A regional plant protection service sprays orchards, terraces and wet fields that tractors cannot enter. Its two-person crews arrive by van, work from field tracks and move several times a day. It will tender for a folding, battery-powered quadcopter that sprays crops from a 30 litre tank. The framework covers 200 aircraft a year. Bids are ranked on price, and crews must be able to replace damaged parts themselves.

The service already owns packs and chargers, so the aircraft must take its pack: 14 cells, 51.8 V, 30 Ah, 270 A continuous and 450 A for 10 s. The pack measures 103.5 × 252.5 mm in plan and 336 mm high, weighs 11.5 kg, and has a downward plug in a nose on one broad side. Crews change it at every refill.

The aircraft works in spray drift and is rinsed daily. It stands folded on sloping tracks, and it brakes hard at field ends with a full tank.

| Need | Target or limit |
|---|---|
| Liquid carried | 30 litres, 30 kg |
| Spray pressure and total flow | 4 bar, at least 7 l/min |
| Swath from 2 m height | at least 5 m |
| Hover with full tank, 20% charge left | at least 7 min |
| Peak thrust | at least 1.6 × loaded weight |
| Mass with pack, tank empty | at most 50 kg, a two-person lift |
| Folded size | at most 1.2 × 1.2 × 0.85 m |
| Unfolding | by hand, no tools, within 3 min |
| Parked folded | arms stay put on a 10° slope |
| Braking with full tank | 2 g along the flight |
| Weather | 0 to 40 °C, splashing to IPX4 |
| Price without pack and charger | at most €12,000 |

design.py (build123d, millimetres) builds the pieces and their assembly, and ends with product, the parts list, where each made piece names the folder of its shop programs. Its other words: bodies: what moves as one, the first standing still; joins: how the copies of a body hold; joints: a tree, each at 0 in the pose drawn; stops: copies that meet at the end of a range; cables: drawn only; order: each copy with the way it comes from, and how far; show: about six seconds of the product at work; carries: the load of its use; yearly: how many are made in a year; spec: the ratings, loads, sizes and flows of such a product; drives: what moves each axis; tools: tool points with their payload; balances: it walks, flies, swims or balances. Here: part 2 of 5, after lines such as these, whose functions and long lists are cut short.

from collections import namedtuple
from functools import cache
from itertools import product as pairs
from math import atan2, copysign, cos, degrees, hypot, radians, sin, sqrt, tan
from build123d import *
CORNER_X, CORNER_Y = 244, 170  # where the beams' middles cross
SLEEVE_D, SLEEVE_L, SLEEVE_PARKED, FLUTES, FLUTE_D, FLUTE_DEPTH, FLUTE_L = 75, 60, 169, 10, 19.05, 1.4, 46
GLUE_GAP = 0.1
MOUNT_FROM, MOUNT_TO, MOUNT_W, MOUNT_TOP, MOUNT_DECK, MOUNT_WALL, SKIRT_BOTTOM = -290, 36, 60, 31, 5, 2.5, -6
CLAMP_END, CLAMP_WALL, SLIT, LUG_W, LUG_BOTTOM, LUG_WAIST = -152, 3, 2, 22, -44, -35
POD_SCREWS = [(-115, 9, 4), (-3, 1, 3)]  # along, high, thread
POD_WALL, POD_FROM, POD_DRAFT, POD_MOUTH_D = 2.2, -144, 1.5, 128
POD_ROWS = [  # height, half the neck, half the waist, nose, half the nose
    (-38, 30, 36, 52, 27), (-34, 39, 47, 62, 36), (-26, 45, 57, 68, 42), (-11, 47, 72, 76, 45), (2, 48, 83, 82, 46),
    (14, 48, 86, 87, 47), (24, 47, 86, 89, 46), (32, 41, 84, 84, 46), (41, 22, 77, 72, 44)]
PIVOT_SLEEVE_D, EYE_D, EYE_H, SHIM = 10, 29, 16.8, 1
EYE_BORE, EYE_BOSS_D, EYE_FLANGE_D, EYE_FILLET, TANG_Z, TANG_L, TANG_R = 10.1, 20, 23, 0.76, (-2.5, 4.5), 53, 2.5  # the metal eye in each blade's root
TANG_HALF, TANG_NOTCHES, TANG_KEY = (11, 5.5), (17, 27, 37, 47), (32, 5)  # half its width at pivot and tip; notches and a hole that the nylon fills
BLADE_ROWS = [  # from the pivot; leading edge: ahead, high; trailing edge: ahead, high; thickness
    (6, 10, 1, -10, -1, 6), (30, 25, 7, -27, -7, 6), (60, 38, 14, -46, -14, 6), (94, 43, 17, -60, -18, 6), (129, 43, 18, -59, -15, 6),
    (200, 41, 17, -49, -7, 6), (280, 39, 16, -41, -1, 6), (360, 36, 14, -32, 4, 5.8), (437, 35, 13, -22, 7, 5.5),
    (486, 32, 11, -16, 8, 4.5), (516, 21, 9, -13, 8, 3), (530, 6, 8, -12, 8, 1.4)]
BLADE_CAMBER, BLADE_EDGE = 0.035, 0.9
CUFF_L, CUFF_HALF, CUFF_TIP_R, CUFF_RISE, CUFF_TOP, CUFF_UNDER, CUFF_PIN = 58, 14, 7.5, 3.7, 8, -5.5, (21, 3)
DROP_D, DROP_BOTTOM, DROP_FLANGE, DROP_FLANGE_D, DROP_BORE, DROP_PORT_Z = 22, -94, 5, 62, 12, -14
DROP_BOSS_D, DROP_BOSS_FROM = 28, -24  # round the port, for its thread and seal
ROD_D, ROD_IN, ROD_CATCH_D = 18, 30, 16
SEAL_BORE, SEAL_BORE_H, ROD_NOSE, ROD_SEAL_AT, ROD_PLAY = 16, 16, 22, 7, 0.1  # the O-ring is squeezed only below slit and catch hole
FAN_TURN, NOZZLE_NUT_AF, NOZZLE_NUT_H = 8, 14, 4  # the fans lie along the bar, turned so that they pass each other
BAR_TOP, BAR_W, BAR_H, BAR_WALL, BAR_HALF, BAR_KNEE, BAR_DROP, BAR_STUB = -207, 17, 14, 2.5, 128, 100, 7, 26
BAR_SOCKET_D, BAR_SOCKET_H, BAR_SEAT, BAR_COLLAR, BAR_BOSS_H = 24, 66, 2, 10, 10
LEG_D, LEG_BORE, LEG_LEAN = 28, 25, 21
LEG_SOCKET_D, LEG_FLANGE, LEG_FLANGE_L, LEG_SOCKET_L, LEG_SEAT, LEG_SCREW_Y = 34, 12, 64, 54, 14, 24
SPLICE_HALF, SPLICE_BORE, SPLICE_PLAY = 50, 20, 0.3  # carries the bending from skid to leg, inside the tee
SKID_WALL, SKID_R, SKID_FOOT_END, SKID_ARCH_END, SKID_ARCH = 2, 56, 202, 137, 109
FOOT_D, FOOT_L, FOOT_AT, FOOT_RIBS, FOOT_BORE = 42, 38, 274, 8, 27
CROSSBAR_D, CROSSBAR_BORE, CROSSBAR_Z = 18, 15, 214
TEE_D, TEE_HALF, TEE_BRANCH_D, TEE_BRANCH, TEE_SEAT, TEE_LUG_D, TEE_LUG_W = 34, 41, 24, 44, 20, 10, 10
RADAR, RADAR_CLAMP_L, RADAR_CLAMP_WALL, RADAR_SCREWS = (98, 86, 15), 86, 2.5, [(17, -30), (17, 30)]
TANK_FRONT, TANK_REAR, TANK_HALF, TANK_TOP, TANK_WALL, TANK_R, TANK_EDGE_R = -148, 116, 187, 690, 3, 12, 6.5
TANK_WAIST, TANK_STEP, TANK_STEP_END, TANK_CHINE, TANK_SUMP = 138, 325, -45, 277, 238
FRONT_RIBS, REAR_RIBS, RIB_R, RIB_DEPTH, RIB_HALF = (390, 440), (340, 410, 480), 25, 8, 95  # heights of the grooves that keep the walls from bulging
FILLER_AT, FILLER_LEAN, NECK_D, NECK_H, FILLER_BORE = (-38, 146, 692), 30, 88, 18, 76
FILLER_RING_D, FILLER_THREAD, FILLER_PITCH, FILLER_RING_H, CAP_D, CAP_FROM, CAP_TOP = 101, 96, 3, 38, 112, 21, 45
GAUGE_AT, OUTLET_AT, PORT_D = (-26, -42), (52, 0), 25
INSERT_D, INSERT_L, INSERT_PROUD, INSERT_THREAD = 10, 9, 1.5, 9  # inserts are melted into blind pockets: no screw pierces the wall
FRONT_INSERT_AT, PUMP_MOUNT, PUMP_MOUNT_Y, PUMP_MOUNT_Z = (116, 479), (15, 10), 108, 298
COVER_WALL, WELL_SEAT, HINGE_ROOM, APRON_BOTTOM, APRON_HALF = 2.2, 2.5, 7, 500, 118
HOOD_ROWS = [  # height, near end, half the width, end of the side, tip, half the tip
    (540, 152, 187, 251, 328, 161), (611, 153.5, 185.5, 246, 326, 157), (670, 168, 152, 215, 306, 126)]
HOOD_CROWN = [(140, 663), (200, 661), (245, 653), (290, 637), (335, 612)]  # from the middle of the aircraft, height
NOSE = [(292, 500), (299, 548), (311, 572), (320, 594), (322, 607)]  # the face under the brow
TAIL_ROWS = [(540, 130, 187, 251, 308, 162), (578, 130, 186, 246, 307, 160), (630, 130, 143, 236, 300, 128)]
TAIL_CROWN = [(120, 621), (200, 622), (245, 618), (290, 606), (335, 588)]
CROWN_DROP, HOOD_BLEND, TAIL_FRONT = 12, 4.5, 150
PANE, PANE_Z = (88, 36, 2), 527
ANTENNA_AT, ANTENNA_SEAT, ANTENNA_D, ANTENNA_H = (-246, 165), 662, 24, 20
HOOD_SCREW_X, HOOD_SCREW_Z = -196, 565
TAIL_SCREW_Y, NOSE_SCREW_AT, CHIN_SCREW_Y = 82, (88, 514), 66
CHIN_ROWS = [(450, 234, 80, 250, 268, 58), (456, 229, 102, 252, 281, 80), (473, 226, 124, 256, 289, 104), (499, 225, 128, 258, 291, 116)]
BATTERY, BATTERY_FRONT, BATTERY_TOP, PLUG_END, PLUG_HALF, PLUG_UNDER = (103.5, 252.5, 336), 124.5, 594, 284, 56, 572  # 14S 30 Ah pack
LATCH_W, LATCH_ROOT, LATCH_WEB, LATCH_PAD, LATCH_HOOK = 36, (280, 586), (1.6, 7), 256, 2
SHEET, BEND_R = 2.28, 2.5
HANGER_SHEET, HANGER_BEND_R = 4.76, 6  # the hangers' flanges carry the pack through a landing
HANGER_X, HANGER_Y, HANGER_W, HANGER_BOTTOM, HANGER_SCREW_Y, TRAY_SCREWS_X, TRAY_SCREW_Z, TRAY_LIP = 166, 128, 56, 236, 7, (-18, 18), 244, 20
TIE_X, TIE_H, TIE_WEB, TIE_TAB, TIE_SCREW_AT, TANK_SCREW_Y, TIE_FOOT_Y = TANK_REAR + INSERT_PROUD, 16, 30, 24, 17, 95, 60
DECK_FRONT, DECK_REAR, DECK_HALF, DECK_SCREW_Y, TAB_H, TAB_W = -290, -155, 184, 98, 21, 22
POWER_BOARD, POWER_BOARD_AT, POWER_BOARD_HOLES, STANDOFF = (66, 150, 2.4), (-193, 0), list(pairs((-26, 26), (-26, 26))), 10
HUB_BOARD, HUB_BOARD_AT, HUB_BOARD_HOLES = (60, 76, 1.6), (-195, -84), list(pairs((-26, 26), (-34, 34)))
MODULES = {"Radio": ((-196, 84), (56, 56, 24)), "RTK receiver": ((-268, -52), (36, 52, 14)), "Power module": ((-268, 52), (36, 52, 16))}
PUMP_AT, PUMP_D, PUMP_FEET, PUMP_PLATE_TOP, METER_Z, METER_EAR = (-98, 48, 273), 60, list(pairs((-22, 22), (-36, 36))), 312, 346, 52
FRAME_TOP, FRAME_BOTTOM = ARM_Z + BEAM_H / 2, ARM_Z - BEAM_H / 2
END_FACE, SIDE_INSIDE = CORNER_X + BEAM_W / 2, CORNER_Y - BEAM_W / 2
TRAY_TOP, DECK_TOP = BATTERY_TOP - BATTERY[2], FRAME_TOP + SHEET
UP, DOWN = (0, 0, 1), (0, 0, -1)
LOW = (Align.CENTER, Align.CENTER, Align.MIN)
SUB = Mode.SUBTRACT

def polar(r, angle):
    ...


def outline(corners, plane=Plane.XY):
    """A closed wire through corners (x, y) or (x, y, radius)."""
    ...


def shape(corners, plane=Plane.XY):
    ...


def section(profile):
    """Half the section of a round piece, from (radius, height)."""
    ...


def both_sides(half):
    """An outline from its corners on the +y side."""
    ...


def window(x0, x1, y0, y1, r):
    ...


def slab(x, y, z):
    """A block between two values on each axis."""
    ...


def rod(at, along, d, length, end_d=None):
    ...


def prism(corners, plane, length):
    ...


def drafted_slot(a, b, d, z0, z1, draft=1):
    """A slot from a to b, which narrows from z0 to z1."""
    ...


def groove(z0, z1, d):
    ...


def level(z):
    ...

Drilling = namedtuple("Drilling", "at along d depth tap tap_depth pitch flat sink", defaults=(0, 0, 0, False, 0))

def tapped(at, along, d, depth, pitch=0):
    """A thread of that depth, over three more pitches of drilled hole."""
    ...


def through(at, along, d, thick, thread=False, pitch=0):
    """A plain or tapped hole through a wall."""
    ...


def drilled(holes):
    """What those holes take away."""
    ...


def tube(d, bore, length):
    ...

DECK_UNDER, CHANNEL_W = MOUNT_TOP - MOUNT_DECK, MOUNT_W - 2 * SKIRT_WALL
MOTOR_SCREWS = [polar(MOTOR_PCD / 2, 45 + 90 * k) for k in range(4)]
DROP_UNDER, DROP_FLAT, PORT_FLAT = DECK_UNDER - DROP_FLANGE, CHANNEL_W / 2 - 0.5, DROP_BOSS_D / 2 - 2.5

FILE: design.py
DROP_OUTSIDE = [(DROP_D / 2 - 0.5, DROP_BOTTOM), (DROP_D / 2, DROP_BOTTOM + 0.5), (DROP_D / 2, DROP_BOSS_FROM - 3), (DROP_BOSS_D / 2, DROP_BOSS_FROM),
                (DROP_BOSS_D / 2, DROP_UNDER - 2), (DROP_BOSS_D / 2 + 2, DROP_UNDER), (DROP_FLANGE_D / 2, DROP_UNDER), (DROP_FLANGE_D / 2, DECK_UNDER)]
ROD_SEAT_D = ROD_D + GLUE_GAP
DROP_SEAT = [(ROD_SEAT_D / 2 + 0.5, DROP_BOTTOM), (ROD_SEAT_D / 2, DROP_BOTTOM + 0.5), (ROD_SEAT_D / 2, DROP_BOTTOM + ROD_IN), (DROP_BORE / 2, DROP_BOTTOM + ROD_IN)]
DROP_WAY = Drilling((0, 0, DROP_BOTTOM), UP, DROP_BORE, DROP_PORT_Z + 6 - DROP_BOTTOM)
DROP_HOLES = [through((x, y, DECK_UNDER), DOWN, 5.5, DROP_FLANGE) for x, y in MOTOR_SCREWS]
DROP_PORT = [Drilling((-DROP_BOSS_D / 2, 0, DROP_PORT_Z), (1, 0, 0), 17, DROP_BOSS_D / 2 - PORT_FLAT, flat=True), Drilling((-PORT_FLAT, 0, DROP_PORT_Z), (1, 0, 0), 9, 11, 10, 9.5, 1)]


@cache
def make_drop_socket():
    with BuildPart() as part:
        revolve(section([*DROP_OUTSIDE, (0, DECK_UNDER), (0, DROP_SEAT[-1][1]), *reversed(DROP_SEAT[:-1])]), Axis.Z)
        add([slab((-40, 40), (side * DROP_FLAT, side * 40), (0, 40)) for side in (-1, 1)], mode=SUB)
        add(drilled([DROP_WAY, *DROP_HOLES, *DROP_PORT]), mode=SUB)
    return part.part


ROD_L = DROP_BOTTOM + ROD_IN - BAR_TOP - BAR_SEAT
ROD_NOSE_R, ROD_FIT_R, ROD_FIT_L = (SEAL_BORE - ROD_PLAY) / 2, (ROD_D - ROD_PLAY) / 2, BAR_SOCKET_H - BAR_SEAT + 1
ROD_OUTSIDE = [(ROD_NOSE_R - 0.6, 0), (ROD_NOSE_R, 1.5), (ROD_NOSE_R, ROD_NOSE), (ROD_FIT_R, ROD_NOSE + 2), (ROD_FIT_R, ROD_FIT_L), (ROD_D / 2, ROD_FIT_L + 1), (ROD_D / 2, ROD_L - 0.5), (ROD_D / 2 - 0.5, ROD_L)]
ROD_SEAL = (ROD_SEAL_AT - 1, ROD_SEAL_AT + 1, SEAL_BORE - 2.3)  # groove for an O-ring 13 x 1.5
ROD_CATCH = (BAR_SOCKET_H - BAR_COLLAR / 2 - BAR_SEAT - 1.8, BAR_SOCKET_H - BAR_COLLAR / 2 - BAR_SEAT + 1.8, ROD_CATCH_D)  # for the screw that holds the bar against the pressure


@cache
def make_drop_rod():
    with BuildPart() as part:
        revolve(section([(DROP_BORE / 2, 0), *ROD_OUTSIDE, (DROP_BORE / 2, ROD_L)]), Axis.Z)
        for z0, z1, d in (ROD_SEAL, ROD_CATCH):
            revolve(section([(d / 2, z0), (ROD_D, z0), (ROD_D, z1), (d / 2, z1)]), Axis.Z, mode=SUB)
    return part.part


NOZZLES_AT = [(-BAR_HALF, 0), (0, BAR_STUB), (BAR_HALF, 0)]
COLLAR_AT = (-BAR_SOCKET_D / 2 - 4.5, BAR_SOCKET_H - BAR_COLLAR / 2)
COLLAR_W, CATCH_BOSS = 10, BAR_SOCKET_D / 2 + 9
BAR_BORES = [Drilling((0, 0, BAR_SOCKET_H), DOWN, ROD_D, BAR_SOCKET_H - BAR_SEAT - ROD_NOSE), Drilling((0, 0, BAR_SOCKET_H), DOWN, SEAL_BORE, BAR_SOCKET_H - BAR_SEAT, flat=True)]
BAR_MOUTH = 0.6
BAR_HOLES = [through((COLLAR_W / 2, *COLLAR_AT), (-1, 0, 0), 3.4, COLLAR_W),
             through((0, CATCH_BOSS, COLLAR_AT[1]), (0, -1, 0), 3, CATCH_BOSS - ROD_D / 2, thread=True)]


def bar_side(y, inset=0):
    """The bar seen from the side: its top steps down at the ends."""
    top, end = -inset - abs(y) * tan(radians(1.5)), BAR_HALF + 20
    half = [(-BAR_H - inset, end), (top - BAR_DROP, end), (top - BAR_DROP, BAR_HALF - BAR_W / 2 - inset / 4), (top, BAR_KNEE - inset / 4)]
    return outline([(x, z) for z, x in both_sides(half)], Plane.XZ.offset(-y))


def bar_limits(inset=0):
    return Solid.make_loft([bar_side(y, inset) for y in (-40, 0, 40)], True)


def bar_gallery():
    wide, under = BAR_W - 2 * BAR_WALL, -BAR_H
    ways = drafted_slot(NOZZLES_AT[0], NOZZLES_AT[2], wide, under, 0) + drafted_slot((0, 0), NOZZLES_AT[1], wide - 1, under, 0) + rod((0, 0, under), UP, ROD_D, BAR_H, ROD_D - 0.5)
    return ways & bar_limits(BAR_WALL)


def bar_plan(inset=0):
    with BuildSketch() as plan:
        SlotCenterToCenter(2 * BAR_HALF, BAR_W - 2 * inset)
        Circle(BAR_SOCKET_D / 2 - inset)
        add(shape([(-BAR_W / 2 + inset - 0.3, 0), (BAR_W / 2 - inset + 0.3, 0), *((x * (BAR_W / 2 - inset - 0.5), BAR_STUB + BAR_W / 2 - inset, BAR_W / 2 - inset - 0.5) for x in (1, -1))]))
    return plan.sketch


def bar_socket_core():
    """Its step of 15 degrees stays as moulded, and leads the O-ring into the seal's bore."""
    wide, narrow, floor = ROD_D / 2, SEAL_BORE / 2, BAR_SEAT + 0.5
    profile = [(0, BAR_SOCKET_H), (wide - 0.1, BAR_SOCKET_H), (wide - 0.5, SEAL_BORE_H + 2), (narrow - 0.15, SEAL_BORE_H - 0.5), (narrow - 0.3, floor), (DROP_BORE / 2, floor), (DROP_BORE / 2 - 0.15, floor - 8), (0, floor - 8)]
    return Solid.revolve(section(profile), 360, Axis.Z)


def bar_slit():
    return prism([(-0.6, 0), (0.6, 0), (1.1, -25), (-1.1, -25)], level(BAR_SOCKET_H - 2 * BAR_COLLAR), 30)


@cache
def make_spray_bar(drilled_out=True):
    def lug(y0, y1, wide, high, z):
        shrink = abs(y1 - y0) * tan(radians(1.5))
        return Solid.make_loft([outline([(a * (wide / 2 - s), z + b * (high / 2 - s), 1.5) for a, b in ((-1, -1), (1, -1), (1, 1), (-1, 1))], Plane.XZ.offset(-y)) for y, s in ((y0, 0), (y1, shrink))], True)

    with BuildPart() as part:
        extrude(level(-BAR_H) * bar_plan(), BAR_H, dir=UP)
        add(bar_limits(), mode=Mode.INTERSECT)
        add(rod((0, 0, -BAR_H), UP, BAR_SOCKET_D, BAR_H + BAR_SOCKET_H))
        add([rod((x, 0, -BAR_DROP - 1), UP, BAR_W - 4, 2) for x in (-BAR_HALF, BAR_HALF)])
        add(lug(-6, COLLAR_AT[0] - 4.5, COLLAR_W + 0.5, BAR_COLLAR, COLLAR_AT[1]))
        add(lug(6, CATCH_BOSS, 7.5, BAR_COLLAR - 2, COLLAR_AT[1]))
        add(rod((0, CATCH_BOSS, COLLAR_AT[1]), (0, -1, 0), 2.3, CATCH_BOSS - 5, 2), mode=SUB)
        add([bar_gallery(), bar_socket_core(), bar_slit()], mode=SUB)
        if drilled_out:
            add([*drilled(BAR_BORES + BAR_HOLES), rod((0, 0, BAR_SOCKET_H), DOWN, ROD_D + 2 * BAR_MOUTH, BAR_MOUTH, ROD_D)], mode=SUB)
    return part.part


FLOOR_HOLES = [through((x, y, -BAR_BOSS_H), UP, 10, BAR_BOSS_H, thread=True, pitch=1) for x, y in NOZZLES_AT]


@cache
def make_bar_floor(drilled_out=True):
    """Welded under the spray bar, it closes the gallery and carries the nozzles."""
    with BuildPart() as part:
        extrude(bar_plan(), BAR_WALL, dir=DOWN)
        for x, y in NOZZLES_AT:
            add(rod((x, y, -BAR_WALL), DOWN, BAR_W - 1.4, BAR_BOSS_H - BAR_WALL, BAR_W - 1.8))
            add(rod((x, y, 0), DOWN, 8.5, BAR_BOSS_H, 8.1), mode=SUB)
        for x in (-60, 60):  # ribs that locate it in the gallery
            for y in (-1, 1):
                add(slab((x - 30, x + 30), (y * (BAR_W / 2 - BAR_WALL - 1.6), y * (BAR_W / 2 - BAR_WALL - 0.1)), (0, 1.5)))
        if drilled_out:
            add(drilled(FLOOR_HOLES), mode=SUB)
    return part.part


BAYONET_R, BAYONET_Z, BAYONET_LUG, BAYONET_TURN = (8, 10.5), (-50, -47), 36, 90  # two lugs; the cap locks with a quarter turn


def bayonet(heights, start, angle):
    """Two opposite sectors round the nozzle's nose."""
    sector = Solid.revolve(section(window(*BAYONET_R, *heights, 0)), angle, Axis.Z)
    return [turn * Rot(Z=start) * sector for turn in (Location(), Rot(Z=180))]


@cache
def make_nozzle_body():
    valve = -23
    with BuildPart() as part:
        revolve(section([(2.5, 7), (5, 7), (5, -NOZZLE_NUT_H - 1), (7.5, -NOZZLE_NUT_H - 1), (7.5, -9), (5.5, -9), (5.5, -13), (9, -15), (9, -33), (7, -35), (7, -39), (11, -39), (11, -44), (8, -44), (8, -54), (2.5, -54)]), Axis.Z)
        add([rod((5, 0, valve), (1, 0, 0), 19, 8), rod((11, 0, valve), (1, 0, 0), 29, 11), rod((22, 0, valve), (1, 0, 0), 22, 3), rod((25, 0, valve), (1, 0, 0), 14, 6)])
        add([Pos(0, 0, valve) * Rot(X=60 * k) * slab((11, 22), (-1.2, 1.2), (13, 16.5)) for k in range(6)])
        add(rod((29, 0, valve), (1, 0, 0), 5, 3), mode=SUB)
        add(bayonet(BAYONET_Z, 0, BAYONET_LUG))
    return part.part


@cache
def make_nozzle_nut():
    """The nozzle is turned until its valve points along the bar; this nut then locks and seals it."""
    with BuildPart() as part:
        with BuildSketch():
            RegularPolygon(NOZZLE_NUT_AF / 2, 6, major_radius=False)
            Circle(5, mode=SUB)
        extrude(amount=-NOZZLE_NUT_H)
    return part.part


@cache
def make_nozzle_cap():
    """With its 110-015 flat fan tip, which the cap's bayonet keys to the body."""
    with BuildPart() as part:
        revolve(section([(8, -44), (13.5, -44), (13.5, -56), (11.5, -63), (7, -63), (6, -68), (0.75, -68), (0.75, -64), (2.5, -60), (2.5, -54), (8, -54)]), Axis.Z)
        for k in range(4):
            reach = 15.5 if k % 2 == 0 else 19
            add(Rot(Z=90 * k) * prism([(10, -45), (reach - 1, -45), (reach, -58), (10, -62)], Plane.XZ.offset(-1.2), 2.4))
        add(Rot(Z=FAN_TURN) * slab((-7, 7), (-0.7, 0.7), (-69, -66)), mode=SUB)
        add(bayonet(BAYONET_Z, 0, BAYONET_TURN), mode=SUB)
        add(bayonet((BAYONET_Z[0], 0), BAYONET_TURN, BAYONET_LUG + 4), mode=SUB)  # the lugs' way in
    return part.part


@cache
def make_hose_fitting():
    with BuildPart() as part:
        revolve(section([(3, -5), (5, -5), (5, 0), (7, 0), (7, 16), (5.5, 16), (5.5, 18), (6.8, 18), (6.8, 20), (4, 20), (4, 6), (3, 6)]), Axis.Z)
    return part.part


# ================================================================ landing gear
SPLAY = tan(radians(LEG_LEAN)) / sqrt(2)  # along and across, for each mm down
SKID_Z = FOOT_D / 2
TEE_LEAN = degrees(atan2(SPLAY, hypot(1, SPLAY)))
LEG_L = (FRAME_BOTTOM - CROSSBAR_Z) / cos(radians(LEG_LEAN))
CROSSBAR_X, CROSSBAR_HALF = (c + SPLAY * (FRAME_BOTTOM - CROSSBAR_Z) for c in (CORNER_X, CORNER_Y))
SKID_HALF, SKID_Y = (c + SPLAY * (FRAME_BOTTOM - SKID_Z) for c in (CORNER_X, CORNER_Y))
SKID_HALF_PATH = [(CROSSBAR_X, (CROSSBAR_Z - SKID_Z) * hypot(1, SPLAY)), (SKID_HALF, 0), (SKID_FOOT_END, 0), (SKID_ARCH_END, SKID_ARCH)]
SKID_PATH = [*((-x, y) for x, y in SKID_HALF_PATH), *reversed(SKID_HALF_PATH)]
# On the leg socket z runs down the leg; PLUMB is the way down.
PLUMB = (sin(radians(LEG_LEAN)), 0, cos(radians(LEG_LEAN)))
LEG_FLANGE_PLAN = [(x, y, LEG_SOCKET_D / 2) for x, y in both_sides([(-LEG_SOCKET_D / 2, LEG_FLANGE_L / 2), (LEG_SOCKET_D / 2, LEG_FLANGE_L / 2)])]
LEG_SCREW_GRIP = 8
LEG_SOCKET_HOLES = [hole for side in (-1, 1) for hole in (
    through((0, side * LEG_SCREW_Y, 0), PLUMB, 6.6, 16),
    Drilling(tuple(Vector(0, side * LEG_SCREW_Y, 0) + Vector(PLUMB) * 16), tuple(-Vector(PLUMB)), 11, 16 - LEG_SCREW_GRIP, flat=True))]


@cache
def make_leg_socket():
    with BuildPart() as part:
        add(prism(LEG_FLANGE_PLAN, level(-10), 10 + LEG_FLANGE))
        add(rod((0, 0, LEG_FLANGE), UP, LEG_SOCKET_D, LEG_SOCKET_L - LEG_FLANGE))
        split(bisect_by=Plane((0, 0, 0), z_dir=PLUMB))
        add(rod((0, 0, LEG_SEAT), UP, LEG_D + GLUE_GAP, LEG_SOCKET_L), mode=SUB)
        add(rod((0, 0, LEG_SOCKET_L), DOWN, LEG_D + GLUE_GAP + 1, 0.5, LEG_D + GLUE_GAP), mode=SUB)
        add(drilled(LEG_SOCKET_HOLES), mode=SUB)
    return part.part


@cache
def make_leg():
    return tube(LEG_D, LEG_BORE, LEG_L - LEG_SEAT)


SPLICE_IN_LEG, SPLICE_IN_SKID = (LEG_BORE - 2 * GLUE_GAP) / 2, (LEG_D - 2 * SKID_WALL - SPLICE_PLAY) / 2
SPLICE_OUTSIDE = [(SPLICE_IN_SKID - 0.6, SPLICE_HALF), (SPLICE_IN_SKID, SPLICE_HALF - 1), (SPLICE_IN_SKID, 0), (SPLICE_IN_LEG, 0), (SPLICE_IN_LEG, 1 - SPLICE_HALF), (SPLICE_IN_LEG - 0.6, -SPLICE_HALF)]


@cache
def make_leg_splice():
    with BuildPart() as part:
        revolve(section([(SPLICE_BORE / 2, SPLICE_HALF), *SPLICE_OUTSIDE, (SPLICE_BORE / 2, -SPLICE_HALF)]), Axis.Z)
    return part.part


@cache
def make_crossbar():
    return tube(CROSSBAR_D, CROSSBAR_BORE, 2 * (CROSSBAR_HALF - TEE_SEAT))


@cache
def make_skid():
    with BuildPart() as part:
        with BuildLine() as path:
            FilletPolyline(*SKID_PATH, radius=SKID_R)
        with BuildSketch(Plane(SKID_PATH[0], z_dir=Vector(SKID_PATH[1]) - Vector(SKID_PATH[0]))):
            Circle(LEG_D / 2)
            Circle(LEG_D / 2 - SKID_WALL, mode=SUB)
        sweep(path=path.line)
    return part.part


@cache
def make_foot():
    with BuildPart() as part:
        with BuildSketch():
            Circle(FOOT_D / 2 - 2)
            with PolarLocations(FOOT_D / 2 - 2.5, FOOT_RIBS):
                RectangleRounded(5, 6, 1.2)
            Circle(FOOT_BORE / 2, mode=SUB)
        extrude(amount=FOOT_L / 2, both=True)
    return part.part


BRANCH = (cos(radians(TEE_LEAN)), 0, -sin(radians(TEE_LEAN)))
TEE_LUGS = [(TEE_D / 2 + 4.5, -TEE_HALF + 7), (TEE_D / 2 + 4.5, TEE_HALF - 7), tuple(Vector(BRANCH[0], BRANCH[2]) * (TEE_BRANCH - 7) + Vector(-BRANCH[2], BRANCH[0]) * (TEE_BRANCH_D / 2 + 4.5))[:2]]


@cache
def make_leg_tee():
    """On it z runs down the leg. One slit opens both of its seats."""
    with BuildPart() as part:
        Cylinder(TEE_D / 2, 2 * TEE_HALF)
        add(rod((0, 0, 0), BRANCH, TEE_BRANCH_D, TEE_BRANCH))
        with BuildSketch(Plane.XZ):
            for (x, z), turn in zip(TEE_LUGS, (0, 0, 90 - TEE_LEAN)):
                with Locations(Pos(x, z) * Rot(Z=turn) * Pos(-4, 0)):
                    SlotCenterToCenter(8, TEE_LUG_D)
            with Locations(TEE_LUGS):
                Circle(2.25, mode=SUB)
        extrude(amount=TEE_LUG_W / 2, both=True)
        Cylinder(LEG_D / 2, 2 * TEE_HALF, mode=SUB)
        add(rod(Vector(BRANCH) * TEE_SEAT, BRANCH, CROSSBAR_D, TEE_BRANCH), mode=SUB)
        add(slab((0, 2 * TEE_BRANCH), (-SLIT / 2, SLIT / 2), (-TEE_HALF, TEE_HALF)), mode=SUB)
    return part.part


RADAR_TOP, CLAMP_EAR = -CROSSBAR_D / 2 - RADAR_CLAMP_WALL, 4.5
RADAR_CLAMP_HOLES = [through((x, y, CLAMP_EAR), DOWN, 4.5, CLAMP_EAR - RADAR_TOP) for x, y in RADAR_SCREWS]


def radar_clamp_profile():
    reach = RADAR_SCREWS[0][0] + 6
    with BuildSketch() as profile:
        Circle(-RADAR_TOP)
        Polygon((0, RADAR_TOP), (reach, RADAR_TOP), (reach, CLAMP_EAR), (0, CLAMP_EAR), align=None)
        Circle(CROSSBAR_D / 2, mode=SUB)
        with Locations((reach, 0)):
            Rectangle(2 * reach, SLIT, mode=SUB)
    return profile.sketch


def radar_clamp_plan():
    back = -RADAR_TOP + 0.5
    edge = [(back, -60), *(c for x, y in RADAR_SCREWS for c in ((back, y - 6, 3.5), (x + 6, y - 6, 6), (x + 6, y + 6, 6), (back, y + 6, 3.5))), (back, 60)]
    return [*edge, (-20, 60), (-20, -60)]


@cache
def make_radar_clamp():
    with BuildPart() as part:
        extrude(Plane.XZ * radar_clamp_profile(), RADAR_CLAMP_L / 2, both=True)
        add(prism(radar_clamp_plan(), level(-20), 40), mode=Mode.INTERSECT)
        add(drilled(RADAR_CLAMP_HOLES), mode=SUB)
    return part.part


RADAR_HOLES = [tapped((x, y, RADAR_TOP), DOWN, 4, 10.5) for x, y in RADAR_SCREWS]


@cache
def make_radar():
    with BuildPart() as part:
        with BuildSketch(level(RADAR_TOP)):
            RectangleRounded(*RADAR[:2], 4)
        extrude(amount=-RADAR[2])
        chamfer(part.edges().filter_by(Plane.XY), 0.8)
        add(drilled(RADAR_HOLES), mode=SUB)
    return part.part


# ================================================================ tank
def pebble(faces, r):
    """A convex body inside planes (point, normal), with all its edges rounded."""
    body = slab((-400, 400), (-400, 400), (0, 900))
    for at, normal in faces:
        body = body.split(Plane(at, z_dir=normal), Keep.BOTTOM)
    return body.fillet(r, body.edges())


def creases(body):
    """The edges at which its faces meet at an angle."""
    def angle(edge):
        a, b = (face.normal_at(edge @ 0.5) for face in body.faces() if any(map(edge.is_same, face.edges())))
        return a.get_angle(b)

    return [edge for edge in body.edges() if angle(edge) > 5]


def sides(faces):
    return [((x, s * y, z), (nx, s * ny, nz)) for (x, y, z), (nx, ny, nz) in faces for s in ((1, -1) if ny else (1,))]


FILLER = Pos(FILLER_AT) * Rot(X=-FILLER_LEAN)
FILLER_WAY = (0, sin(radians(FILLER_LEAN)), cos(radians(FILLER_LEAN)))


@cache
def tank_body(inset=0):
    """The tank's outside, or with an inset the room in it."""
    faces = sides([((TANK_FRONT, 0, 0), (-1, 0, 0)), ((TANK_REAR, 0, 0), (1, 0, 0)), ((0, TANK_HALF, 0), (0, 1, 0)), ((0, 0, TANK_TOP), UP), ((0, 0, TANK_SUMP - 20), DOWN),
                   ((-100, 0, TANK_TOP), (-1, 0, 2.4)), ((72, 0, TANK_TOP), (1, 0, 1.5)), ((0, 164, TANK_TOP), (0, 1.4, 1)),
                   ((TANK_FRONT, 166, 0), (-1, 1.3, 0)), ((TANK_REAR, 172, 0), (1, 1.3, 0)), ((-100, 164, TANK_TOP), (-1, 1.7, 1.75))])
    i, band = inset, SIDE_INSIDE - 1
    # From the front: shoulders on the beams, a band between them, the waist with room for the cables, and the sump
    armpit = [(FRAME_TOP + 20, band + 6), (FRAME_TOP + i, band + 6), (FRAME_TOP + i, band - i, 1 + i), (FRAME_TOP - 5, band - i)]
    waist = [(FRAME_TOP + 40, band - i), (FRAME_TOP - 12 + i / 2, band - i, 8 - i), (FRAME_TOP - 21 + i / 2, TANK_WAIST - i, 3 + i),
             (TANK_CHINE + i * 0.7, TANK_WAIST - i, TANK_R - i), (TANK_SUMP + i, 40 - i / 5, 30 - i)]
    step = [(TANK_FRONT - 20, 200), (TANK_STEP_END + i, 200), (TANK_STEP_END + i, TANK_STEP + i, 8 + i), (TANK_FRONT - 20, TANK_STEP + i)]  # room for the pumps
    neck = [(0, -44), (FILLER_RING_D / 2 + 11 - i, -44), (FILLER_RING_D / 2 + 1 - i * 0.8, -i, 4 - i), (NECK_D / 2 - i, -i, 0.3 + i * 0.6), (NECK_D / 2 - i, NECK_H - i, 5 - i), (0, NECK_H - i)]
    seat = [(0, -0.5 - i), (FILLER_RING_D / 2 + 3, -0.5 - i, 12 + i), (FILLER_RING_D, 22 - i), (0, 22)]
    rib = [(0, -RIB_HALF - RIB_R - i), (RIB_R + i, -RIB_HALF - RIB_R - i, 20 + i), (RIB_R + i, RIB_HALF + RIB_R + i, 20 + i), (0, RIB_HALF + RIB_R + i)]
    with BuildLine() as lead:
        FilletPolyline(*((x, GAUGE_AT[1], z) for x, z in ((-30, TANK_TOP + 9), (-70, TANK_TOP - 0.5), (-100, TANK_TOP - 0.5), (TANK_FRONT + 0.5, TANK_TOP - 20.4), (TANK_FRONT + 0.5, 568), (TANK_FRONT - 10, 545))), radius=TANK_R)

    def lengthwise(half, back):
        return prism([(y, z, *r) for z, y, *r in both_sides(half)], Plane.YZ.offset(TANK_FRONT + back), TANK_REAR - TANK_FRONT - 2 * back)

    with BuildPart() as belly:
        add(lengthwise(waist, i))
        add(prism(step, Plane.XZ.offset(-200), 400), mode=SUB)
        fillet([edge for edge in creases(belly.part) if edge.center().Z < FRAME_TOP + 39], TANK_EDGE_R - i)
    with BuildPart() as part:
        add(pebble([(Vector(p) - Vector(n).normalized() * i, n) for p, n in faces], TANK_R - i))
        split(bisect_by=level(FRAME_TOP + i))
        fillet(part.faces().sort_by(Axis.Z)[0].edges(), TANK_EDGE_R - i)
        add([belly.part, lengthwise(armpit, TANK_EDGE_R + 1)])
        for x, heights in ((TANK_FRONT + RIB_DEPTH - RIB_R, FRONT_RIBS), (TANK_REAR - RIB_DEPTH + RIB_R, REAR_RIBS)):
            add([Plane((x, 0, z), UP, (0, 1, 0)).location * Solid.revolve(section(rib), 360, Axis.Z) for z in heights], mode=SUB)
        add(FILLER * Solid.revolve(section(seat), 360, Axis.Z), mode=SUB)
        add(FILLER * Solid.revolve(section(neck), 360, Axis.Z) & slab((-200, 200), (0, TANK_HALF + 12 - i), (600, 800)))
        add(Solid.sweep(Face(Wire.make_circle(2.75 + i, Plane(lead.wire() @ 0, z_dir=lead.wire() % 0))), lead.wire()), mode=SUB)  # groove for the gauge's lead
    return part.part


TANK_HOLES = [Drilling((*GAUGE_AT, TANK_TOP), DOWN, PORT_D, 6, flat=True), Drilling((*OUTLET_AT, TANK_SUMP), UP, PORT_D, 6, flat=True)]
# Each insert's place on the wall, and its way into the tank: two for the cross tie, two for the belly plate, four for the pumps
HOLDING_INSERTS = [((x, side * y, z), (way, 0, 0)) for x, y, z, way in ((TANK_REAR, TANK_SCREW_Y, FRAME_TOP - TIE_H / 2, -1), (TANK_FRONT, *FRONT_INSERT_AT, 1)) for side in (-1, 1)]
PUMP_INSERTS = [((x, side * PUMP_MOUNT_Y, z), (1, 0, 0)) for x, z in ((TANK_FRONT, METER_Z), (TANK_STEP_END, PUMP_MOUNT_Z)) for side in (-1, 1)]
TANK_INSERTS = HOLDING_INSERTS + PUMP_INSERTS


def round_inserts(skin=0):
    """The pockets for the inserts, or with a skin the bosses that grow over them."""
    r, top = INSERT_D / 2 + skin, INSERT_L + skin
    return [Plane(at, z_dir=way).location * Solid.revolve(section([(0, 0), (r, 0), (r, top, 2 + skin), (0, top)]), 360, Axis.Z) for at, way in TANK_INSERTS]


@cache
def make_tank_insert():
    """z = 0 is the tank's wall; its shank is knurled and grooved"""
    r, floor = INSERT_D / 2, INSERT_THREAD - INSERT_PROUD
    with BuildPart() as part:
        revolve(section([(2.5, -INSERT_PROUD), (r + 2, -INSERT_PROUD), (r + 2, 0), (r, 0), (r, INSERT_L, 2), (0, INSERT_L), (0, floor), (2.5, floor)]), Axis.Z)
    return part.part


@cache
def make_tank():
    with BuildPart() as part:
        add(tank_body())
        add(tank_body(TANK_WALL).cut(*round_inserts(TANK_WALL)), mode=SUB)
        add(round_inserts(), mode=SUB)
        add(FILLER * rod((0, 0, NECK_H - 6), UP, FILLER_BORE, 10), mode=SUB)
        add(drilled(TANK_HOLES), mode=SUB)
    return part.part


GASKET, SQUEEZED = 3, 2.1  # a ring of closed-cell foam lies in the cap, and closes with about 150 N
FILLER_RING_OUTSIDE = [(FILLER_RING_D / 2 - 0.5, 0), (FILLER_RING_D / 2, 0.5), (FILLER_RING_D / 2, CAP_FROM - 1), (FILLER_THREAD / 2, CAP_FROM - 1),
                       (FILLER_THREAD / 2, FILLER_RING_H - 2), (FILLER_THREAD / 2 - 2, FILLER_RING_H)]
FILLER_RING_INSIDE = [(FILLER_BORE / 2 + 1, FILLER_RING_H), (FILLER_BORE / 2, FILLER_RING_H - 1), (FILLER_BORE / 2, NECK_H), (NECK_D / 2 + 0.3, NECK_H), (NECK_D / 2 + 0.3, 1), (NECK_D / 2 + 1.3, 0)]
FILLER_RING_RELIEF = (CAP_FROM - 1, CAP_FROM + 4, FILLER_THREAD - 4)
TETHER_HOLE = Drilling((*polar(FILLER_RING_D / 2, 180), 10), (1, 0, 0), 3, 3)


@cache
def make_filler_ring():
    with BuildPart() as part:
        revolve(section(FILLER_RING_OUTSIDE + FILLER_RING_INSIDE), Axis.Z)
        add([groove(*FILLER_RING_RELIEF), *drilled([TETHER_HOLE])], mode=SUB)
    return part.part


CAP_CEILING, CAP_VENT_D, CAP_VENT_H, CAP_AIR_D, CAP_GRIPS, CAP_BAND = FILLER_RING_H + SQUEEZED, 30, 6, 8, 12, 5
FILLER_CAP_OUTSIDE = [(CAP_D / 2 - 1, CAP_FROM), (CAP_D / 2, CAP_FROM + 1), (CAP_D / 2, CAP_TOP - 2), (CAP_D / 2 - 2, CAP_TOP), (CAP_VENT_D / 2, CAP_TOP), (CAP_VENT_D / 2, CAP_TOP + CAP_VENT_H - 1), (CAP_VENT_D / 2 - 1, CAP_TOP + CAP_VENT_H)]
FILLER_CAP_INSIDE = [(CAP_AIR_D / 2, CAP_TOP + CAP_VENT_H), (CAP_AIR_D / 2, CAP_CEILING), (FILLER_THREAD / 2, CAP_CEILING), (FILLER_THREAD / 2, CAP_FROM + 0.5), (FILLER_THREAD / 2 + 0.5, CAP_FROM)]
FILLER_CAP_RELIEF = (CAP_CEILING - 5, CAP_CEILING, FILLER_THREAD + 0.6)
CAP_GRIP_AT = CAP_D / 2 + FLUTE_D / 2 - 1.5

@cache
def make_filler_cap():
    with BuildPart() as part:
        revolve(section(FILLER_CAP_OUTSIDE + FILLER_CAP_INSIDE), Axis.Z)
        add(rod((0, 0, FILLER_CAP_RELIEF[0]), UP, FILLER_CAP_RELIEF[2], 5), mode=SUB)
        with Locations((0, 0, CAP_FROM + CAP_BAND)), PolarLocations(CAP_GRIP_AT, CAP_GRIPS):
            Cylinder(FLUTE_D / 2, 2 * CAP_TOP, align=LOW, mode=SUB)
    return part.part


@cache
def make_breather():
    """A duckbill: it lets air in as the tank empties, and liquid presses its lips shut."""
    r, top, bill = CAP_AIR_D / 2, CAP_TOP + CAP_VENT_H, CAP_CEILING - 11
    with BuildPart() as part:
        revolve(section([(r - 1.5, top + 1), (r + 2, top + 1), (r + 2, top), (r, top), (r, CAP_CEILING - 0.1), (r + 0.6, CAP_CEILING - 0.3), (r - 0.5, CAP_CEILING - 3), (r - 0.5, bill),
                         (0, bill), (0, CAP_CEILING - 6), (r - 1.5, CAP_CEILING - 2)]), Axis.Z)
        add([prism([(side * 0.6, bill), (side * r, bill), (side * r, CAP_CEILING - 3)], Plane.XZ.offset(-r), 2 * r) for side in (-1, 1)], mode=SUB)
    return part.part


@cache
def make_level_gauge():
    """Its head on a rubber grommet, and a probe that reaches the sump."""
    with BuildPart() as part:
        with BuildSketch(level(3)):
            RegularPolygon(29.5, 8, major_radius=False, rotation=22.5)
            Circle(31, mode=Mode.INTERSECT)
        extrude(amount=23)
        chamfer(part.faces().sort_by(Axis.Z)[-1].edges(), 1.2)
        revolve(section([(0, 3), (28, 3), (28, 0), (PORT_D / 2, 0), (PORT_D / 2, -TANK_WALL - 0.2), (PORT_D / 2 + 0.6, -TANK_WALL - 0.8), (PORT_D / 2 - 1, -12), (5, -16), (5, TANK_SUMP + 25 - TANK_TOP), (0, TANK_SUMP + 25 - TANK_TOP)]), Axis.Z)
        add(rod((0, 0, 26), UP, 7, 4))
        add(rod((0, 0, 27), UP, 3, 4), mode=SUB)
    return part.part


OUTLET_PORTS = [(-30, side * 12, -13) for side in (-1, 1)]


@cache
def make_tank_outlet():
    """Spin-welded on, with two push-fit ports for 12 mm hose; its strainer screws out from below."""
    with BuildPart() as part:
        revolve(section([(0, 12), (PORT_D / 2 - 1, 12), (PORT_D / 2, 9), (PORT_D / 2, 0), (23, 0), (23, -22, 3), (0, -22)]), Axis.Z)
        add([rod(at, (1, 0, 0), 18, 25) for at in OUTLET_PORTS])
        add([rod((0, 0, -19), UP, 19, 40), rod((0, 0, -19), UP, 36, 14), *(rod(at, (1, 0, 0), 12, 24) for at in OUTLET_PORTS)], mode=SUB)
    return part.part


# ================================================================ covers
def cover_body(rows, crown, way, inset=0, blend=0):
    """Hood (way -1) or tail cover (way 1) as a solid: drafted flanks, a shoulder and a crowned top."""
    def plan(k, z, near, half, side, tip, tip_half):
        i = inset * (1.14 if k == 2 else 1)
        corners = [(near + inset, half - i, max(3.5, blend + 1) - inset), (side - i / 6, half - i, 30 - inset), (tip - inset, tip_half - i * 0.7, 10 - inset)]
        return outline([(way * x, y, r) for x, y, r in both_sides(corners)], level(z - inset * (1, 0.27, 0)[k]))

    def arch(x, z):
        ends = [Vector(way * x, y, z - inset * 1.04 - CROWN_DROP) for y in (-200, 200)]
        feet = [Vector(way * x, y, 480) for y in (200, -200)]
        return Wire([Edge.make_three_point_arc(ends[0], (way * x, 0, z - inset * 1.04), ends[1]), *Wire.make_polygon([ends[1], *feet, ends[0]], close=False).edges()])

    body = (Solid.make_loft([plan(k, *row) for k, row in enumerate(rows)], True) & Solid.make_loft([arch(*row) for row in crown])).solid()
    top = max(body.faces(), key=lambda face: face.area * face.normal_at().Z)
    return body.fillet(blend - inset, top.edges()) if blend else body


def below_cover(way):
    """All below a cover's rim, which rises over the hinges."""
    rim = [(100, 400), (100, FRAME_TOP + 0.3), (244, FRAME_TOP + 0.3), (250, FRAME_TOP + HINGE_ROOM), (400, FRAME_TOP + HINGE_ROOM), (400, 400)]
    return prism([(way * x, z) for x, z in rim], Plane.XZ.offset(-300), 600)


def before_nose(back=0):
    """All in front of the face under the brow."""
    return prism([*((back - x, z) for x, z in [(NOSE[0][0] - 7, NOSE[0][1] - 48), *NOSE[1:]]), (-400, NOSE[-1][1]), (-400, NOSE[0][1] - 48)], Plane.XZ.offset(-300), 600)


def antenna_boss(side, inset=0):
    foot = 21.5 - inset
    profile = [(0, 600 - inset), (foot, 600 - inset), (foot - 0.6, 628, 30), (17 - inset, ANTENNA_SEAT - inset * 1.3, 3 - inset), (0, ANTENNA_SEAT - inset * 1.3)]
    return Pos(ANTENNA_AT[0], side * ANTENNA_AT[1], 0) * Solid.revolve(section(profile), 360, Axis.Z) & cover_limit(inset)


def cover_limit(inset):
    """The hood's flanks, carried on upward."""
    low, crease = HOOD_ROWS[:2]
    top = (crease[0] * 2 - low[0], *(b * 2 - a for a, b in zip(low[1:], crease[1:])))
    return Solid.make_loft([outline([(-x, y) for x, y in both_sides([(near, half - inset - 1), (side - inset / 6, half - inset - 1), (tip, tip_half - inset - 2)])], level(z)) for z, near, half, side, tip, tip_half in (low, top)], True)


def hood_body(inset=0):
    return cover_body(HOOD_ROWS, HOOD_CROWN, -1, inset, HOOD_BLEND).fuse(*(antenna_boss(side, inset) for side in (-1, 1)))


def hood_flank():
    """Where the hood's side lies, at the height of its screws."""
    (z0, _, half0, *_), (z1, _, half1, *_) = HOOD_ROWS[:2]
    return round(half0 + (half1 - half0) * (HOOD_SCREW_Z - z0) / (z1 - z0), 1)


HOOD_SCREWS = [((HOOD_SCREW_X, side * hood_flank(), HOOD_SCREW_Z), (0, side, 0)) for side in (-1, 1)]
HOOD_HOLES = [through(at, tuple(-Vector(out)), 4.5, COVER_WALL + 0.3) for at, out in HOOD_SCREWS]


def hood_openings():
    lead = prism([(GAUGE_AT[1] + y, z) for z, y in both_sides([(500, 6), (FRAME_TOP + 21, 2.4)])], Plane.YZ.offset(-160), 60)  # for the gauge's lead
    return [below_cover(-1), before_nose(), lead, *(rod((ANTENNA_AT[0], side * ANTENNA_AT[1], 650), UP, 10.5, 12) for side in (-1, 1))]


@cache
def make_hood(drilled_out=True):
    with BuildPart() as part:
        add(hood_body())
        add(hood_body(COVER_WALL), mode=SUB)
        for opening in hood_openings():
            add(opening, mode=SUB)
        if drilled_out:
            add(drilled(HOOD_HOLES), mode=SUB)
    return part.part


def screw_well(at, way, depth, d=4):
    """A drafted boss, and the well in it for a screw that seats near its foot."""
    grow = 2 * depth * tan(radians(0.75))
    return rod(at, way, 2 * d + 4.4, depth, 2 * d + 4.4 + grow), rod(Vector(at) + Vector(way) * WELL_SEAT, way, 2 * d + 0.4, depth, 2 * d + 0.4 + grow) + rod(at, way, d + 0.5, WELL_SEAT + 0.5)


PANE_PLANE = Plane((-NOSE[0][0] - (NOSE[1][0] - NOSE[0][0]) * (PANE_Z - NOSE[0][1]) / (NOSE[1][1] - NOSE[0][1]), 0, PANE_Z), (0, -1, 0), (NOSE[0][1] - NOSE[1][1], 0, NOSE[0][0] - NOSE[1][0]))
NOSE_WELLS = [((-END_FACE, side * NOSE_SCREW_AT[0], NOSE_SCREW_AT[1]), (-1, 0, 0), 50) for side in (-1, 1)]


@cache
def make_nose_panel():
    """The face under the hood's brow, and the apron before the front beam."""
    seam = FRAME_TOP + HINGE_ROOM
    rim = [(APRON_BOTTOM, APRON_HALF, 4), (seam, APRON_HALF + 28), (seam, 180), (NOSE[-1][1] - 0.2, 180)]
    low, crease = HOOD_ROWS[:2]
    bosses, wells = zip(*(screw_well(*well) for well in NOSE_WELLS))
    with BuildPart() as part:
        add(before_nose(COVER_WALL))
        add(bosses)
        add(before_nose(), mode=SUB)
        add(prism([(y, z, *r) for z, y, *r in both_sides(rim)], Plane.YZ.offset(-340), 100), mode=Mode.INTERSECT)
        add(cover_body([(490, *(a + (a - b) * 50 / (crease[0] - low[0]) for a, b in zip(low[1:], crease[1:]))), *HOOD_ROWS[1:]], HOOD_CROWN, -1, COVER_WALL + 0.2, HOOD_BLEND), mode=Mode.INTERSECT)
        add(wells, mode=SUB)
        with BuildSketch(Plane.YZ.offset(-310)):
            with Locations((0, PANE_Z)):
                RectangleRounded(PANE[0] - 10, PANE[1] - 10, 3)
        extrude(amount=30, mode=SUB)
    return part.part


BAY_REAR, PLUG_NOTCH = BATTERY_FRONT + BATTERY[0] + 4, (PLUG_END + 8, PLUG_HALF + 6, PLUG_UNDER + 3)


def funnel(grown=0):
    """The mouth of the battery bay, with the notch for the battery's plug."""
    def rim(z, half, end, r):
        return outline(both_sides([(100, half + grown), (end + grown, half + grown, r + grown)]), level(z - grown))

    end, half, floor = PLUG_NOTCH
    return Solid.make_loft([rim(578, 131, BAY_REAR, 8), rim(588, 133, BAY_REAR + 40, 18), rim(632, 152, BAY_REAR + 110, 50)], True) + Solid.make_loft([rim(floor, half, end, 12), rim(640, half + 2, end + 2, 14)], True)


def tail_openings():
    front = prism([(100, 500), (TAIL_FRONT + 12, 500), (TAIL_FRONT + 11, TAIL_ROWS[1][0]), (TAIL_FRONT, 600), (TAIL_FRONT - 1, 650), (100, 650)], Plane.XZ.offset(-300), 600)
    return [below_cover(1), front, slab((100, BAY_REAR - 1), (-129.5, 129.5), (500, 590)), slab((200, PLUG_NOTCH[0] - 5), (-57, 57), (500, 590)),
            slab((200, PLUG_NOTCH[0] - 1.5), (-LATCH_W / 2 - 2, LATCH_W / 2 + 2), (500, 590))]


TAIL_WELLS = [((CORNER_X, side * TAIL_SCREW_Y, FRAME_TOP), UP, 45) for side in (-1, 1)]


def tail_room(inset):
    return cover_body(TAIL_ROWS, TAIL_CROWN, 1, inset) - funnel(inset)


@cache
def make_tail_cover():
    with BuildPart() as part:
        add(tail_room(0))
        add(tail_room(COVER_WALL), mode=SUB)
        for opening in tail_openings():
            add(opening, mode=SUB)
        for boss, well in (screw_well(*well) for well in TAIL_WELLS):
            add(boss - funnel(COVER_WALL / 2))
            add(well, mode=SUB)
    return part.part


def chin_body(inset=0):
    lifts = (1, 0.8, 0.2, 1)
    return Solid.make_loft([outline([(-x, y, r) for x, y, r in both_sides([(near + inset, half - inset, 5 - inset), (side, half - inset, 8), (tip - inset, tip_half - inset / 2, 10 - inset)])], level(z + inset * lift))
                            for lift, (z, near, half, side, tip, tip_half) in zip(lifts, CHIN_ROWS)], True)


CHIN_WELLS = [((-CORNER_X, side * CHIN_SCREW_Y, FRAME_BOTTOM), DOWN, 45) for side in (-1, 1)]


def chin_opening():
    """What the chin gives up to the front beam."""
    return prism([(-200, FRAME_BOTTOM - 0.3), (-END_FACE - 0.5, FRAME_BOTTOM - 0.3), (-END_FACE - 1.5, 520), (-200, 520)], Plane.XZ.offset(-300), 600)


@cache
def make_chin_cover():
    with BuildPart() as part:
        add(chin_body())
        add([chin_body(COVER_WALL), chin_opening()], mode=SUB)
        for boss, well in (screw_well(*well) for well in CHIN_WELLS):
            add(boss & chin_body(COVER_WALL / 2))
            add(well, mode=SUB)
    return part.part


@cache
def make_pane():
    with BuildPart() as part:
        with BuildSketch():
            RectangleRounded(*PANE[:2], 4)
        extrude(amount=PANE[2])
    return part.part


# ================================================================ motor pod
def pod_body(inset=0):
    wires = []
    for k, (z, neck, waist, nose, nose_half) in enumerate(POD_ROWS):
        before, after = POD_ROWS[max(k - 1, 0)], POD_ROWS[min(k + 1, len(POD_ROWS) - 1)]
        n, w, t, h = (inset * min(hypot(1, (after[i] - before[i]) / (after[0] - before[0])), 1.9) for i in range(1, 5))
        corners = [(POD_FROM - 10, neck - n), (-68, neck - n, 45), (-12, waist - w, 62 - inset), (nose - 3 - t, nose_half - h / 2, 14 - inset), (nose + 2 - t, 0, 100)]
        wires.append(outline(both_sides(corners), level(z)))
    return Solid.make_loft(wires)


def pod_limits(inset=0):
    """Floor and roof of a pod half, drafted from the parting."""
    rise, low, high = 100 * tan(radians(POD_DRAFT)), POD_ROWS[0][0] + 0.5 + inset, POD_ROWS[-1][0] - 0.3 - inset
    side = Plane.YZ.offset(POD_FROM - (5 if inset else 0))
    back = -1 if inset else 0
    return Solid.extrude(shape([(back, low + back * rise / 100), (100, low + rise), (100, high - rise), (back, high - back * rise / 100)], side), (300, 0, 0))


def pod_openings():
    """For the mount, the motor and the drop socket."""
    return [slab((POD_FROM - 20, -40), (-5, MOUNT_W / 2 + 0.5), (10, 60)), rod((0, 0, 30), UP, POD_MOUTH_D, 30), rod((0, 0, -50), UP, DROP_D + 1, 25)]


POD_WELLS = [((x, MOUNT_W / 2, z), (0, 1, 0), 60, d) for x, z, d in POD_SCREWS]


@cache
def make_left_pod():
    bosses, wells = zip(*(screw_well(*well) for well in POD_WELLS))
    with BuildPart() as part:
        add(pod_body() & pod_limits())
        add((pod_body(POD_WALL) & pod_limits(POD_WALL)).cut(*bosses), mode=SUB)
        add([*pod_openings(), *wells], mode=SUB)
    return part.part


@cache
def make_right_pod():
    with BuildPart() as part:
        add(make_left_pod().mirror(Plane.XZ))
    return part.part


# ================================================================ blades
def aerofoil(x, lead_y, lead_z, trail_y, trail_z, thick):
    lead, chord = Vector(x, lead_y, lead_z), Vector(0, trail_y - lead_y, trail_z - lead_z)

    def skin(way):
        arch, swell = BLADE_CAMBER * chord.length, way * (thick - BLADE_EDGE) / 2
        return [lead + chord * s + Vector(0, 0, way * BLADE_EDGE / 2 + c * arch + t * swell) for s, c, t in ((0, 0, 0), (0.06, 0.6, 1.4), (0.5, 2, 1.2), (1, 0, 0))]

    back, face = skin(1), skin(-1)
    return Wire([Edge.make_bezier(*back), Edge.make_line(back[-1], face[-1]), Edge.make_bezier(*face[::-1]), Edge.make_line(face[0], back[0])])


def eye_plan():
    """The flange round the pivot, and the notched tang."""
    root, tip = TANG_HALF
    with BuildSketch() as plan:
        Circle(EYE_FLANGE_D / 2)
        add(shape(both_sides([(0, root), (TANG_L, tip, 3)])[::-1]))
        fillet([v for v in plan.vertices() if abs(hypot(v.X, v.Y) - EYE_FLANGE_D / 2) < 1e-3 and v.X > 0], TANG_R)
        with Locations([(x, side * (root + (tip - root) * x / TANG_L)) for x, side in pairs(TANG_NOTCHES, (-1, 1))]):
            Circle(TANG_R, mode=SUB)
    return plan.sketch


EYE_HOLES = [through((0, 0, EYE_H / 2), DOWN, EYE_BORE, EYE_H), *(through((x, 0, TANG_Z[1]), DOWN, d, TANG_Z[1] - TANG_Z[0]) for x, d in (CUFF_PIN, TANG_KEY))]


@cache
def make_blade_eye():
    """It takes the blade's pull of 8 kN at 3400 rpm off the pivot; boss, notches and key hand it step by step to 340 mm2 of nylon."""
    half, boss, (low, high) = EYE_H / 2, EYE_BOSS_D / 2, TANG_Z
    with BuildPart() as part:
        revolve(section([(0, -half), (boss, -half), (boss, low, EYE_FILLET), (CUFF_L, low), (CUFF_L, high), (boss, high, EYE_FILLET), (boss, half), (0, half)]), Axis.Z)
        extrude(eye_plan(), EYE_H, both=True, mode=Mode.INTERSECT)
        add(drilled(EYE_HOLES), mode=SUB)
    return part.part


def cuff():
    """A flat-topped tongue from the eye onto the blade."""
    def plan(inset, z, rise=0):
        half, tip = CUFF_HALF - inset, CUFF_TIP_R - inset
        return outline(both_sides([(0, half), (CUFF_L - inset, tip - 0.5, tip - 1)]), Plane((0, 0, z), (CUFF_L, 0, rise), (-rise, 0, CUFF_L)))

    return Solid.make_loft([plan(1.5, CUFF_UNDER), plan(0, 0, CUFF_RISE), plan(3, CUFF_TOP)], True)


@cache
def make_left_turning_blade(with_eye=False):
    """Anticlockwise, seen from above. Blades are weighed and fitted in pairs, within 0.3 g."""
    half, draft = EYE_H / 2, EYE_H / 2 * tan(radians(1))
    with BuildPart() as part:
        add(Solid.make_loft([aerofoil(*row) for row in BLADE_ROWS]))
        revolve(section([(0, -half), (EYE_D / 2 - draft, -half), (EYE_D / 2, 0), (EYE_D / 2 - draft, half), (0, half)]), Axis.Z)
        add(cuff())
        add([rod((x, 0, -half), UP, d, EYE_H) for x, d in ((0, EYE_BORE), CUFF_PIN)], mode=SUB)  # two pins of the mould hold the eye
        if not with_eye:
            add(make_blade_eye(), mode=SUB)
    return part.part


@cache
def make_right_turning_blade():
    with BuildPart() as part:
        add(make_left_turning_blade().mirror(Plane.XZ))
    return part.part


# ================================================================ sheet metal
# A piece in sheet: its flat base, round holes (x, y, d), windows, folds, thickness and inside radius. A fold: the middle of its outer corner, the way out of
# the base, up (1) or down (-1), its width, its height over the outer corner, and round holes (along, high, d).
Sheet = namedtuple("Sheet", "base holes windows folds thick radius", defaults=((), (), SHEET, BEND_R))
Fold = namedtuple("Fold", "at out up width height holes", defaults=((),))
OUTER_R, CLINCH_HOLE = BEND_R + SHEET, {3: 4.2, 4: 5.4}


def folded_leg(fold, thick, radius):
    plane = Plane((*fold.at, 0 if fold.up > 0 else thick), (*fold.out, 0), Vector(*fold.out, 0).cross(Vector(0, 0, fold.up)))
    across, outer = Vector(-fold.out[1], fold.out[0], 0), radius + thick
    with BuildPart() as leg:
        add(prism([(-outer, 0), (0, 0, outer), (0, fold.height), (-thick, fold.height), (-thick, thick, radius), (-outer, thick)], plane.offset(-fold.width / 2), fold.width))
        fillet(leg.edges().group_by(Axis(plane.origin, plane.y_dir))[-1].filter_by(Axis(plane.origin, plane.x_dir)), 3)
        for along, high, d in fold.holes:
            add(rod(plane.origin + across * along + plane.y_dir * high, -plane.x_dir, d, thick), mode=SUB)
    return leg.part


def sheet_piece(sheet):
    with BuildPart() as part:
        with BuildSketch():
            add(shape(sheet.base))
            for x, y, d in sheet.holes:
                with Locations((x, y)):
                    Circle(d / 2, mode=SUB)
            for corners in sheet.windows:
                add(shape(corners), mode=SUB)
        extrude(amount=sheet.thick, dir=UP)
        for fold in sheet.folds:
            add(folded_leg(fold, sheet.thick, sheet.radius))
    return part.part


HANGER_DROP, HANGER_BACK = FRAME_TOP + HANGER_SHEET, HANGER_Y + HANGER_SHEET
HANGER = Sheet([(-HANGER_W / 2, HANGER_BACK + HANGER_BEND_R), (HANGER_W / 2, HANGER_BACK + HANGER_BEND_R), (HANGER_W / 2, DECK_HALF - 1, 3), (-HANGER_W / 2, DECK_HALF - 1, 3)],
               [(0, CORNER_Y + side * HANGER_SCREW_Y, 4.5) for side in (-1, 1)],
               folds=[Fold((0, HANGER_Y), (0, -1), -1, HANGER_W, HANGER_DROP - HANGER_BOTTOM,
                           [*((x, HANGER_DROP - TRAY_SCREW_Z, 4.5) for x in TRAY_SCREWS_X), *((0, z, 20) for z in range(60, 261, 40))])], thick=HANGER_SHEET, radius=HANGER_BEND_R)
TRAY_FRONT, TRAY_REAR = TIE_X + SHEET - HANGER_X, BATTERY_FRONT + BATTERY[0] + 1 + SHEET - HANGER_X
TRAY = Sheet(window(TRAY_FRONT + OUTER_R, TRAY_REAR - OUTER_R, OUTER_R - HANGER_Y, HANGER_Y - OUTER_R, 3), [],
             [window(TRAY_FRONT + 22, TRAY_REAR - 22, y - 40, y + 40, 10) for y in (-52, 52)],
             [Fold((TRAY_FRONT, 0), (-1, 0), -1, 180, TRAY_LIP, [(side * TIE_FOOT_Y, TRAY_TOP - TRAY_SCREW_Z, 4.5) for side in (-1, 1)]), Fold((TRAY_REAR, 0), (1, 0), -1, 180, TRAY_LIP),
              *(Fold((0, side * HANGER_Y), (0, side), -1, HANGER_W, TRAY_TOP - HANGER_BOTTOM, [(x, TRAY_TOP - TRAY_SCREW_Z, 4.5) for x in TRAY_SCREWS_X]) for side in (-1, 1))])
# The cross tie holds the tank's rear down, and its two legs brace the tray sideways; on it y runs up from the screws.
TIE_Z, TANK_SCREW_HOLE = FRAME_TOP - TIE_H / 2, 6.5
TIE_FOOT = TRAY_SCREW_Z - TIE_Z
TIE_HALF = [(SIDE_INSIDE - OUTER_R, TIE_H / 2), (SIDE_INSIDE - OUTER_R, -TIE_H / 2), (SIDE_INSIDE - 16, -TIE_H / 2, 8), (TIE_FOOT_Y + 10, TIE_FOOT - 7, 6)]
TIE_WINDOW = [(SIDE_INSIDE - 42, TIE_H / 2 - TIE_WEB, 10), (TIE_FOOT_Y - 6, TIE_FOOT + 14, 10)]
TIE = Sheet([*TIE_HALF, *((-x, *rest) for x, *rest in reversed(TIE_HALF))], [hole for side in (-1, 1) for hole in ((side * TANK_SCREW_Y, 0, TANK_SCREW_HOLE), (side * TIE_FOOT_Y, TIE_FOOT, 4.5))],
            [[*TIE_WINDOW, *((-x, *rest) for x, *rest in reversed(TIE_WINDOW))]],
            folds=[Fold((side * SIDE_INSIDE, 0), (side, 0), 1, TIE_H, TIE_TAB, [(0, TIE_SCREW_AT, 4.5)]) for side in (-1, 1)])

GROMMET_AT, GROMMET_D = (-274, 0), 16
MODULE_SCREWS = [(x, y + side * (size[1] / 2 + 4)) for (x, y), size in MODULES.values() for side in (-1, 1)]
POWER_STANDOFFS, HUB_STANDOFFS = ([(at[0] + x, at[1] + y) for x, y in holes] for at, holes in ((POWER_BOARD_AT, POWER_BOARD_HOLES), (HUB_BOARD_AT, HUB_BOARD_HOLES)))
DECK_SCREWS = [(x, side * y) for x, y in ((-HANGER_X, CORNER_Y - HANGER_SCREW_Y), (-CORNER_X, DECK_SCREW_Y)) for side in (-1, 1)]
DECK_TABS = [((HOOD_SCREW_X, side * DECK_HALF), (0, side)) for side in (-1, 1)]
LOOM_WINDOW, LOOM_WINDOWS_AT = (47, 25, 9.5), [(-192, side * 139) for side in (-1, 1)]
# Where each lead passes the deck's windows, on the left and on the right, and its diameter
LOOM = {"aerial": (-209, 135, 2.5), "front arm": (-205, 131, 4), "battery or supply": (-198, 140, 4), "pump": (-189, 136, 3), "radar or camera": (-183, 141, 4), "rear arm": (-176, 145, 4), "meter or supply": (-175, 133, 3)}
